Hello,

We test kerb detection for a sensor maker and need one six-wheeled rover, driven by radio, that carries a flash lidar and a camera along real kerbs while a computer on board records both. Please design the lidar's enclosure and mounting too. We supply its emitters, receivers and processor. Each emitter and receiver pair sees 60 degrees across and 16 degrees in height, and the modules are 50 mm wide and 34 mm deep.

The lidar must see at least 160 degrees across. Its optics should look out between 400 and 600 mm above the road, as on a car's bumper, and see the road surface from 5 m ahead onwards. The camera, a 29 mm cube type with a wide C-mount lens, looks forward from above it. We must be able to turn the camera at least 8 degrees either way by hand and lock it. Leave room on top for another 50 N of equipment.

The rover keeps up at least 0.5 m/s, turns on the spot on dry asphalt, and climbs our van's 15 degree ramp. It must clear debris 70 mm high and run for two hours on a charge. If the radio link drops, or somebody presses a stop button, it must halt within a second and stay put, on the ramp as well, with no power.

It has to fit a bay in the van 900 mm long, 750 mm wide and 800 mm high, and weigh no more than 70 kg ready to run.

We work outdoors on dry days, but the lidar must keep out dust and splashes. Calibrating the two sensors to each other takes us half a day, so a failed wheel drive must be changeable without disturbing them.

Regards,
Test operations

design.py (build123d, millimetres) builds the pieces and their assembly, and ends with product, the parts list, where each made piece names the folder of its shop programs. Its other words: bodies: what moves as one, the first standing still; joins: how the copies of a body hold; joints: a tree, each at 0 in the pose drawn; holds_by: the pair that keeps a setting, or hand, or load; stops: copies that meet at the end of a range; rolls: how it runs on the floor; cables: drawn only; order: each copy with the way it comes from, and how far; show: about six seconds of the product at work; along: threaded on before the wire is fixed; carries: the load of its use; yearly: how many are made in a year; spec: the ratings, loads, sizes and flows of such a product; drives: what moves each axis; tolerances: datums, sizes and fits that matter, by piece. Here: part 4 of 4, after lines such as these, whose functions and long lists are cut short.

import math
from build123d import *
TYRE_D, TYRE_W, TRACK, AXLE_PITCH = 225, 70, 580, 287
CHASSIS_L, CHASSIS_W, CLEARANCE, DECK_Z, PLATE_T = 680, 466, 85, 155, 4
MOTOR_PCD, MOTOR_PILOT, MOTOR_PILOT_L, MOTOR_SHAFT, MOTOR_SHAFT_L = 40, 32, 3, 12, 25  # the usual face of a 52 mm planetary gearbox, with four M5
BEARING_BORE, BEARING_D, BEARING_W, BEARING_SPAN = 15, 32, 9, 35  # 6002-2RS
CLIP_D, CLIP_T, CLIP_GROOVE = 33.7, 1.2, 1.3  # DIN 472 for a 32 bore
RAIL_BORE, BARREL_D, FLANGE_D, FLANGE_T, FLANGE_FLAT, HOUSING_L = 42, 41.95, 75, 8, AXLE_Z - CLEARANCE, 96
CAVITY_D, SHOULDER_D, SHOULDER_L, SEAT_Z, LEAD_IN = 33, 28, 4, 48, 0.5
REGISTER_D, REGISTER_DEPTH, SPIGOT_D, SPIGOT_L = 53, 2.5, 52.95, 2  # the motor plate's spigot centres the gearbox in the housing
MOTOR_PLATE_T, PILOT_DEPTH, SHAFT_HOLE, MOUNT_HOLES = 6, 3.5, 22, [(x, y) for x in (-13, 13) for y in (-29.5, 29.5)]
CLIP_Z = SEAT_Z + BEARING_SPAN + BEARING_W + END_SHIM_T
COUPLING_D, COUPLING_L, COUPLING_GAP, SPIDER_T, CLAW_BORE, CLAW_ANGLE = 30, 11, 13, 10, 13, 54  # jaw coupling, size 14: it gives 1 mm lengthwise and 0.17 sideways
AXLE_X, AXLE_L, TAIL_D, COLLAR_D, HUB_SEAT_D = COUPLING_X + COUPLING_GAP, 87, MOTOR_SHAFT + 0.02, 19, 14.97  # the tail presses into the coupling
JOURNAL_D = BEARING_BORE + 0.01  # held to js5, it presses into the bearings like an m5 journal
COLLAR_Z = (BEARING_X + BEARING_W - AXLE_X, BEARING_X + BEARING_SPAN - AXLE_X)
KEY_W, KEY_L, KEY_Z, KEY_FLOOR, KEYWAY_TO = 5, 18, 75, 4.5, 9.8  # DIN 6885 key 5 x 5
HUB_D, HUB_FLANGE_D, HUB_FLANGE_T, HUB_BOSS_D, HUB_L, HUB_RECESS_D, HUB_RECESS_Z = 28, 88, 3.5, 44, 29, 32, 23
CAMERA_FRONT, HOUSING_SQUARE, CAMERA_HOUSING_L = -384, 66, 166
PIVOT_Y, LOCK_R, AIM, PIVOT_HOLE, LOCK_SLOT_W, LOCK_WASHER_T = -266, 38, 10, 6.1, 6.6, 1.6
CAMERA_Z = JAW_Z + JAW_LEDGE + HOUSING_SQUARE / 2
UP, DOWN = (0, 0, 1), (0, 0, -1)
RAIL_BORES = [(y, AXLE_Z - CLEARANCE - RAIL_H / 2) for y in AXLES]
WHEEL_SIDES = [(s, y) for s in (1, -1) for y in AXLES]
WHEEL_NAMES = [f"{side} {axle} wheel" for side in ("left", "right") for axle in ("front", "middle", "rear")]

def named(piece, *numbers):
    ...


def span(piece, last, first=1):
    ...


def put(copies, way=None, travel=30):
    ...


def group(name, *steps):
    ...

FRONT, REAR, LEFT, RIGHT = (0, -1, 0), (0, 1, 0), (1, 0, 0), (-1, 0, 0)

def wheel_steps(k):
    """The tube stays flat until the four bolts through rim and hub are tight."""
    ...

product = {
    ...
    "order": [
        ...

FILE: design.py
        put("@lidar", FRONT, 60), put(span("Lidar screw", 4), REAR), put(span("Lidar plug", 2), REAR),
        group("camera", put("Camera-1"), put(["Lens-1", "Lens ring-1", "Lens glass-1"], FRONT), put("Camera sled-1", DOWN), put(span("Camera screw", 2), DOWN)),
        group("camera housing", put("Camera housing-1"), put("@camera", REAR, 160), put(named("Camera mount screw", 3, 4), DOWN),
              put("Camera lid seal-1", REAR), put("Camera lid-1", REAR), put(span("Camera lid screw", 4) + ["Camera gland-1"], REAR)),
        group("camera base", put("Camera base-1"), put("Fixed jaw-1", UP), put(named("Camera mount screw", 1, 2), DOWN)),
        group("top plate", put("Top plate-1"), put("@camera base", UP), put(span("Lock washer", 2), DOWN), put(span("Lock screw", 2), DOWN)),
        put(span("Top spacer", 4), UP), put("@top plate", UP), put(span("Top plate screw", 4), UP),
        put("@camera housing", RIGHT, 70), put("Loose jaw-1", RIGHT), put(span("Clamp screw", 2), RIGHT, 60), put("Antenna pad-1", LEFT), put("Antenna-1", LEFT),
        *[step for k in range(6) for step in wheel_steps(k)],
        put(span("Battery pad", 2), UP), put(span("Battery", 2), UP), put(span("Hold-down", 2), UP), put(span("Hold-down bolt thread lock", 4), UP, 140),
        *[put(span(piece, 4), UP) for piece in ("Cable lug", "Terminal washer", "Terminal screw", "Terminal boot")],
        put(["Plus plug-1", "Minus plug-1"], UP), put("Router pad-1", UP), put("Router-1", UP), put("Main fuse-1", UP), put(named("Unit screw", 19, 20), UP),
    ],
    "show": [
        {"move": {"camera aim": AIM}, "seconds": 0.6}, {"move": {"camera aim": 0}, "seconds": 0.4},
        {"move": {"roll": 900}, "seconds": 2.2},
        {"move": {name: 240 * s for name, (s, _) in zip(WHEEL_NAMES, WHEEL_SIDES)}, "seconds": 1.2},
        {"move": {"roll": 0}, "seconds": 2.2},
    ],
    "tolerances": {  # keyways are N9 in the axle and JS9 in the hub, to DIN 6885
        "Bearing housing": {"general": "ISO 2768-mK", "datums": [[-FLANGE_D / 2 + 4, 0, FLANGE_T], [-BARREL_D / 2, 0, FLANGE_T + 2]],
                            "features": [{"at": [-BARREL_D / 2, 0, FLANGE_T + 2], "size": "h7"}, {"at": [BEARING_D / 2, 0, SEAT_Z + BEARING_W / 2], "size": "H7", "position": 0.03, "ra": 1.6},
                                         {"at": [-REGISTER_D / 2, 0, REGISTER_DEPTH / 2], "size": "H7", "position": 0.05},
                                         {"at": [SHOULDER_D / 2 + 1, 0, SEAT_Z], "place": 0.05}, {"at": [(BEARING_D + CLIP_D) / 4, 0, CLIP_Z + CLIP_GROOVE], "place": 0.05}]},
        "Motor plate": {"general": "ISO 2768-mK", "datums": [[-FLANGE_D / 2 + 4, 0, MOTOR_PLATE_T], [-SPIGOT_D / 2, 0, MOTOR_PLATE_T + 1]],
                        "features": [{"at": [-SPIGOT_D / 2, 0, MOTOR_PLATE_T + 1], "size": "h7"}, {"at": [MOTOR_PILOT / 2, 0, PILOT_DEPTH / 2], "size": "H7", "position": 0.05}]},
        "Axle": {"general": "ISO 2768-mK", "datums": [[-COLLAR_D / 2 + 1, 0, COLLAR_Z[1]], [-JOURNAL_D / 2, 0, COLLAR_Z[1] + BEARING_W / 2]],
                 "features": [*[{"at": [-JOURNAL_D / 2, 0, z], "size": "js5", "ra": 0.8} for z in (COLLAR_Z[0] - BEARING_W / 2, COLLAR_Z[1] + BEARING_W / 2)],
                              {"at": [-TAIL_D / 2, 0, COUPLING_L / 2], "size": "js6"}, {"at": [-HUB_SEAT_D / 2, 0, KEY_Z], "size": "h7"}, {"at": [-COLLAR_D / 2 + 1, 0, COLLAR_Z[0]], "place": 0.05}]},
        "Hub": {"general": "ISO 2768-mK", "datums": [[-HUB_D / 2 + 3, 0, 0], [-BEARING_BORE / 2, 0, HUB_RECESS_Z / 2]], "features": [{"at": [-BEARING_BORE / 2, 0, HUB_RECESS_Z / 2], "size": "H7"}]},
        **{rail: {"general": "ISO 2768-mK", "features": [{"at": [x + RAIL_BORE / 2, y, PLATE_T / 2], "size": "H7"} for x, y in RAIL_BORES]} for rail in ("Inner rail", "Outer rail")},  # bored in line after welding
    },
    "spec": {"grams": 54000, "size": [TRACK + TYRE_W, 2 * AXLE_PITCH + TYRE_D, CAMERA_Z + HOUSING_SQUARE / 2], "volts": 24, "watts": 185, "run_hours": 2, "use": "outdoor"},
}
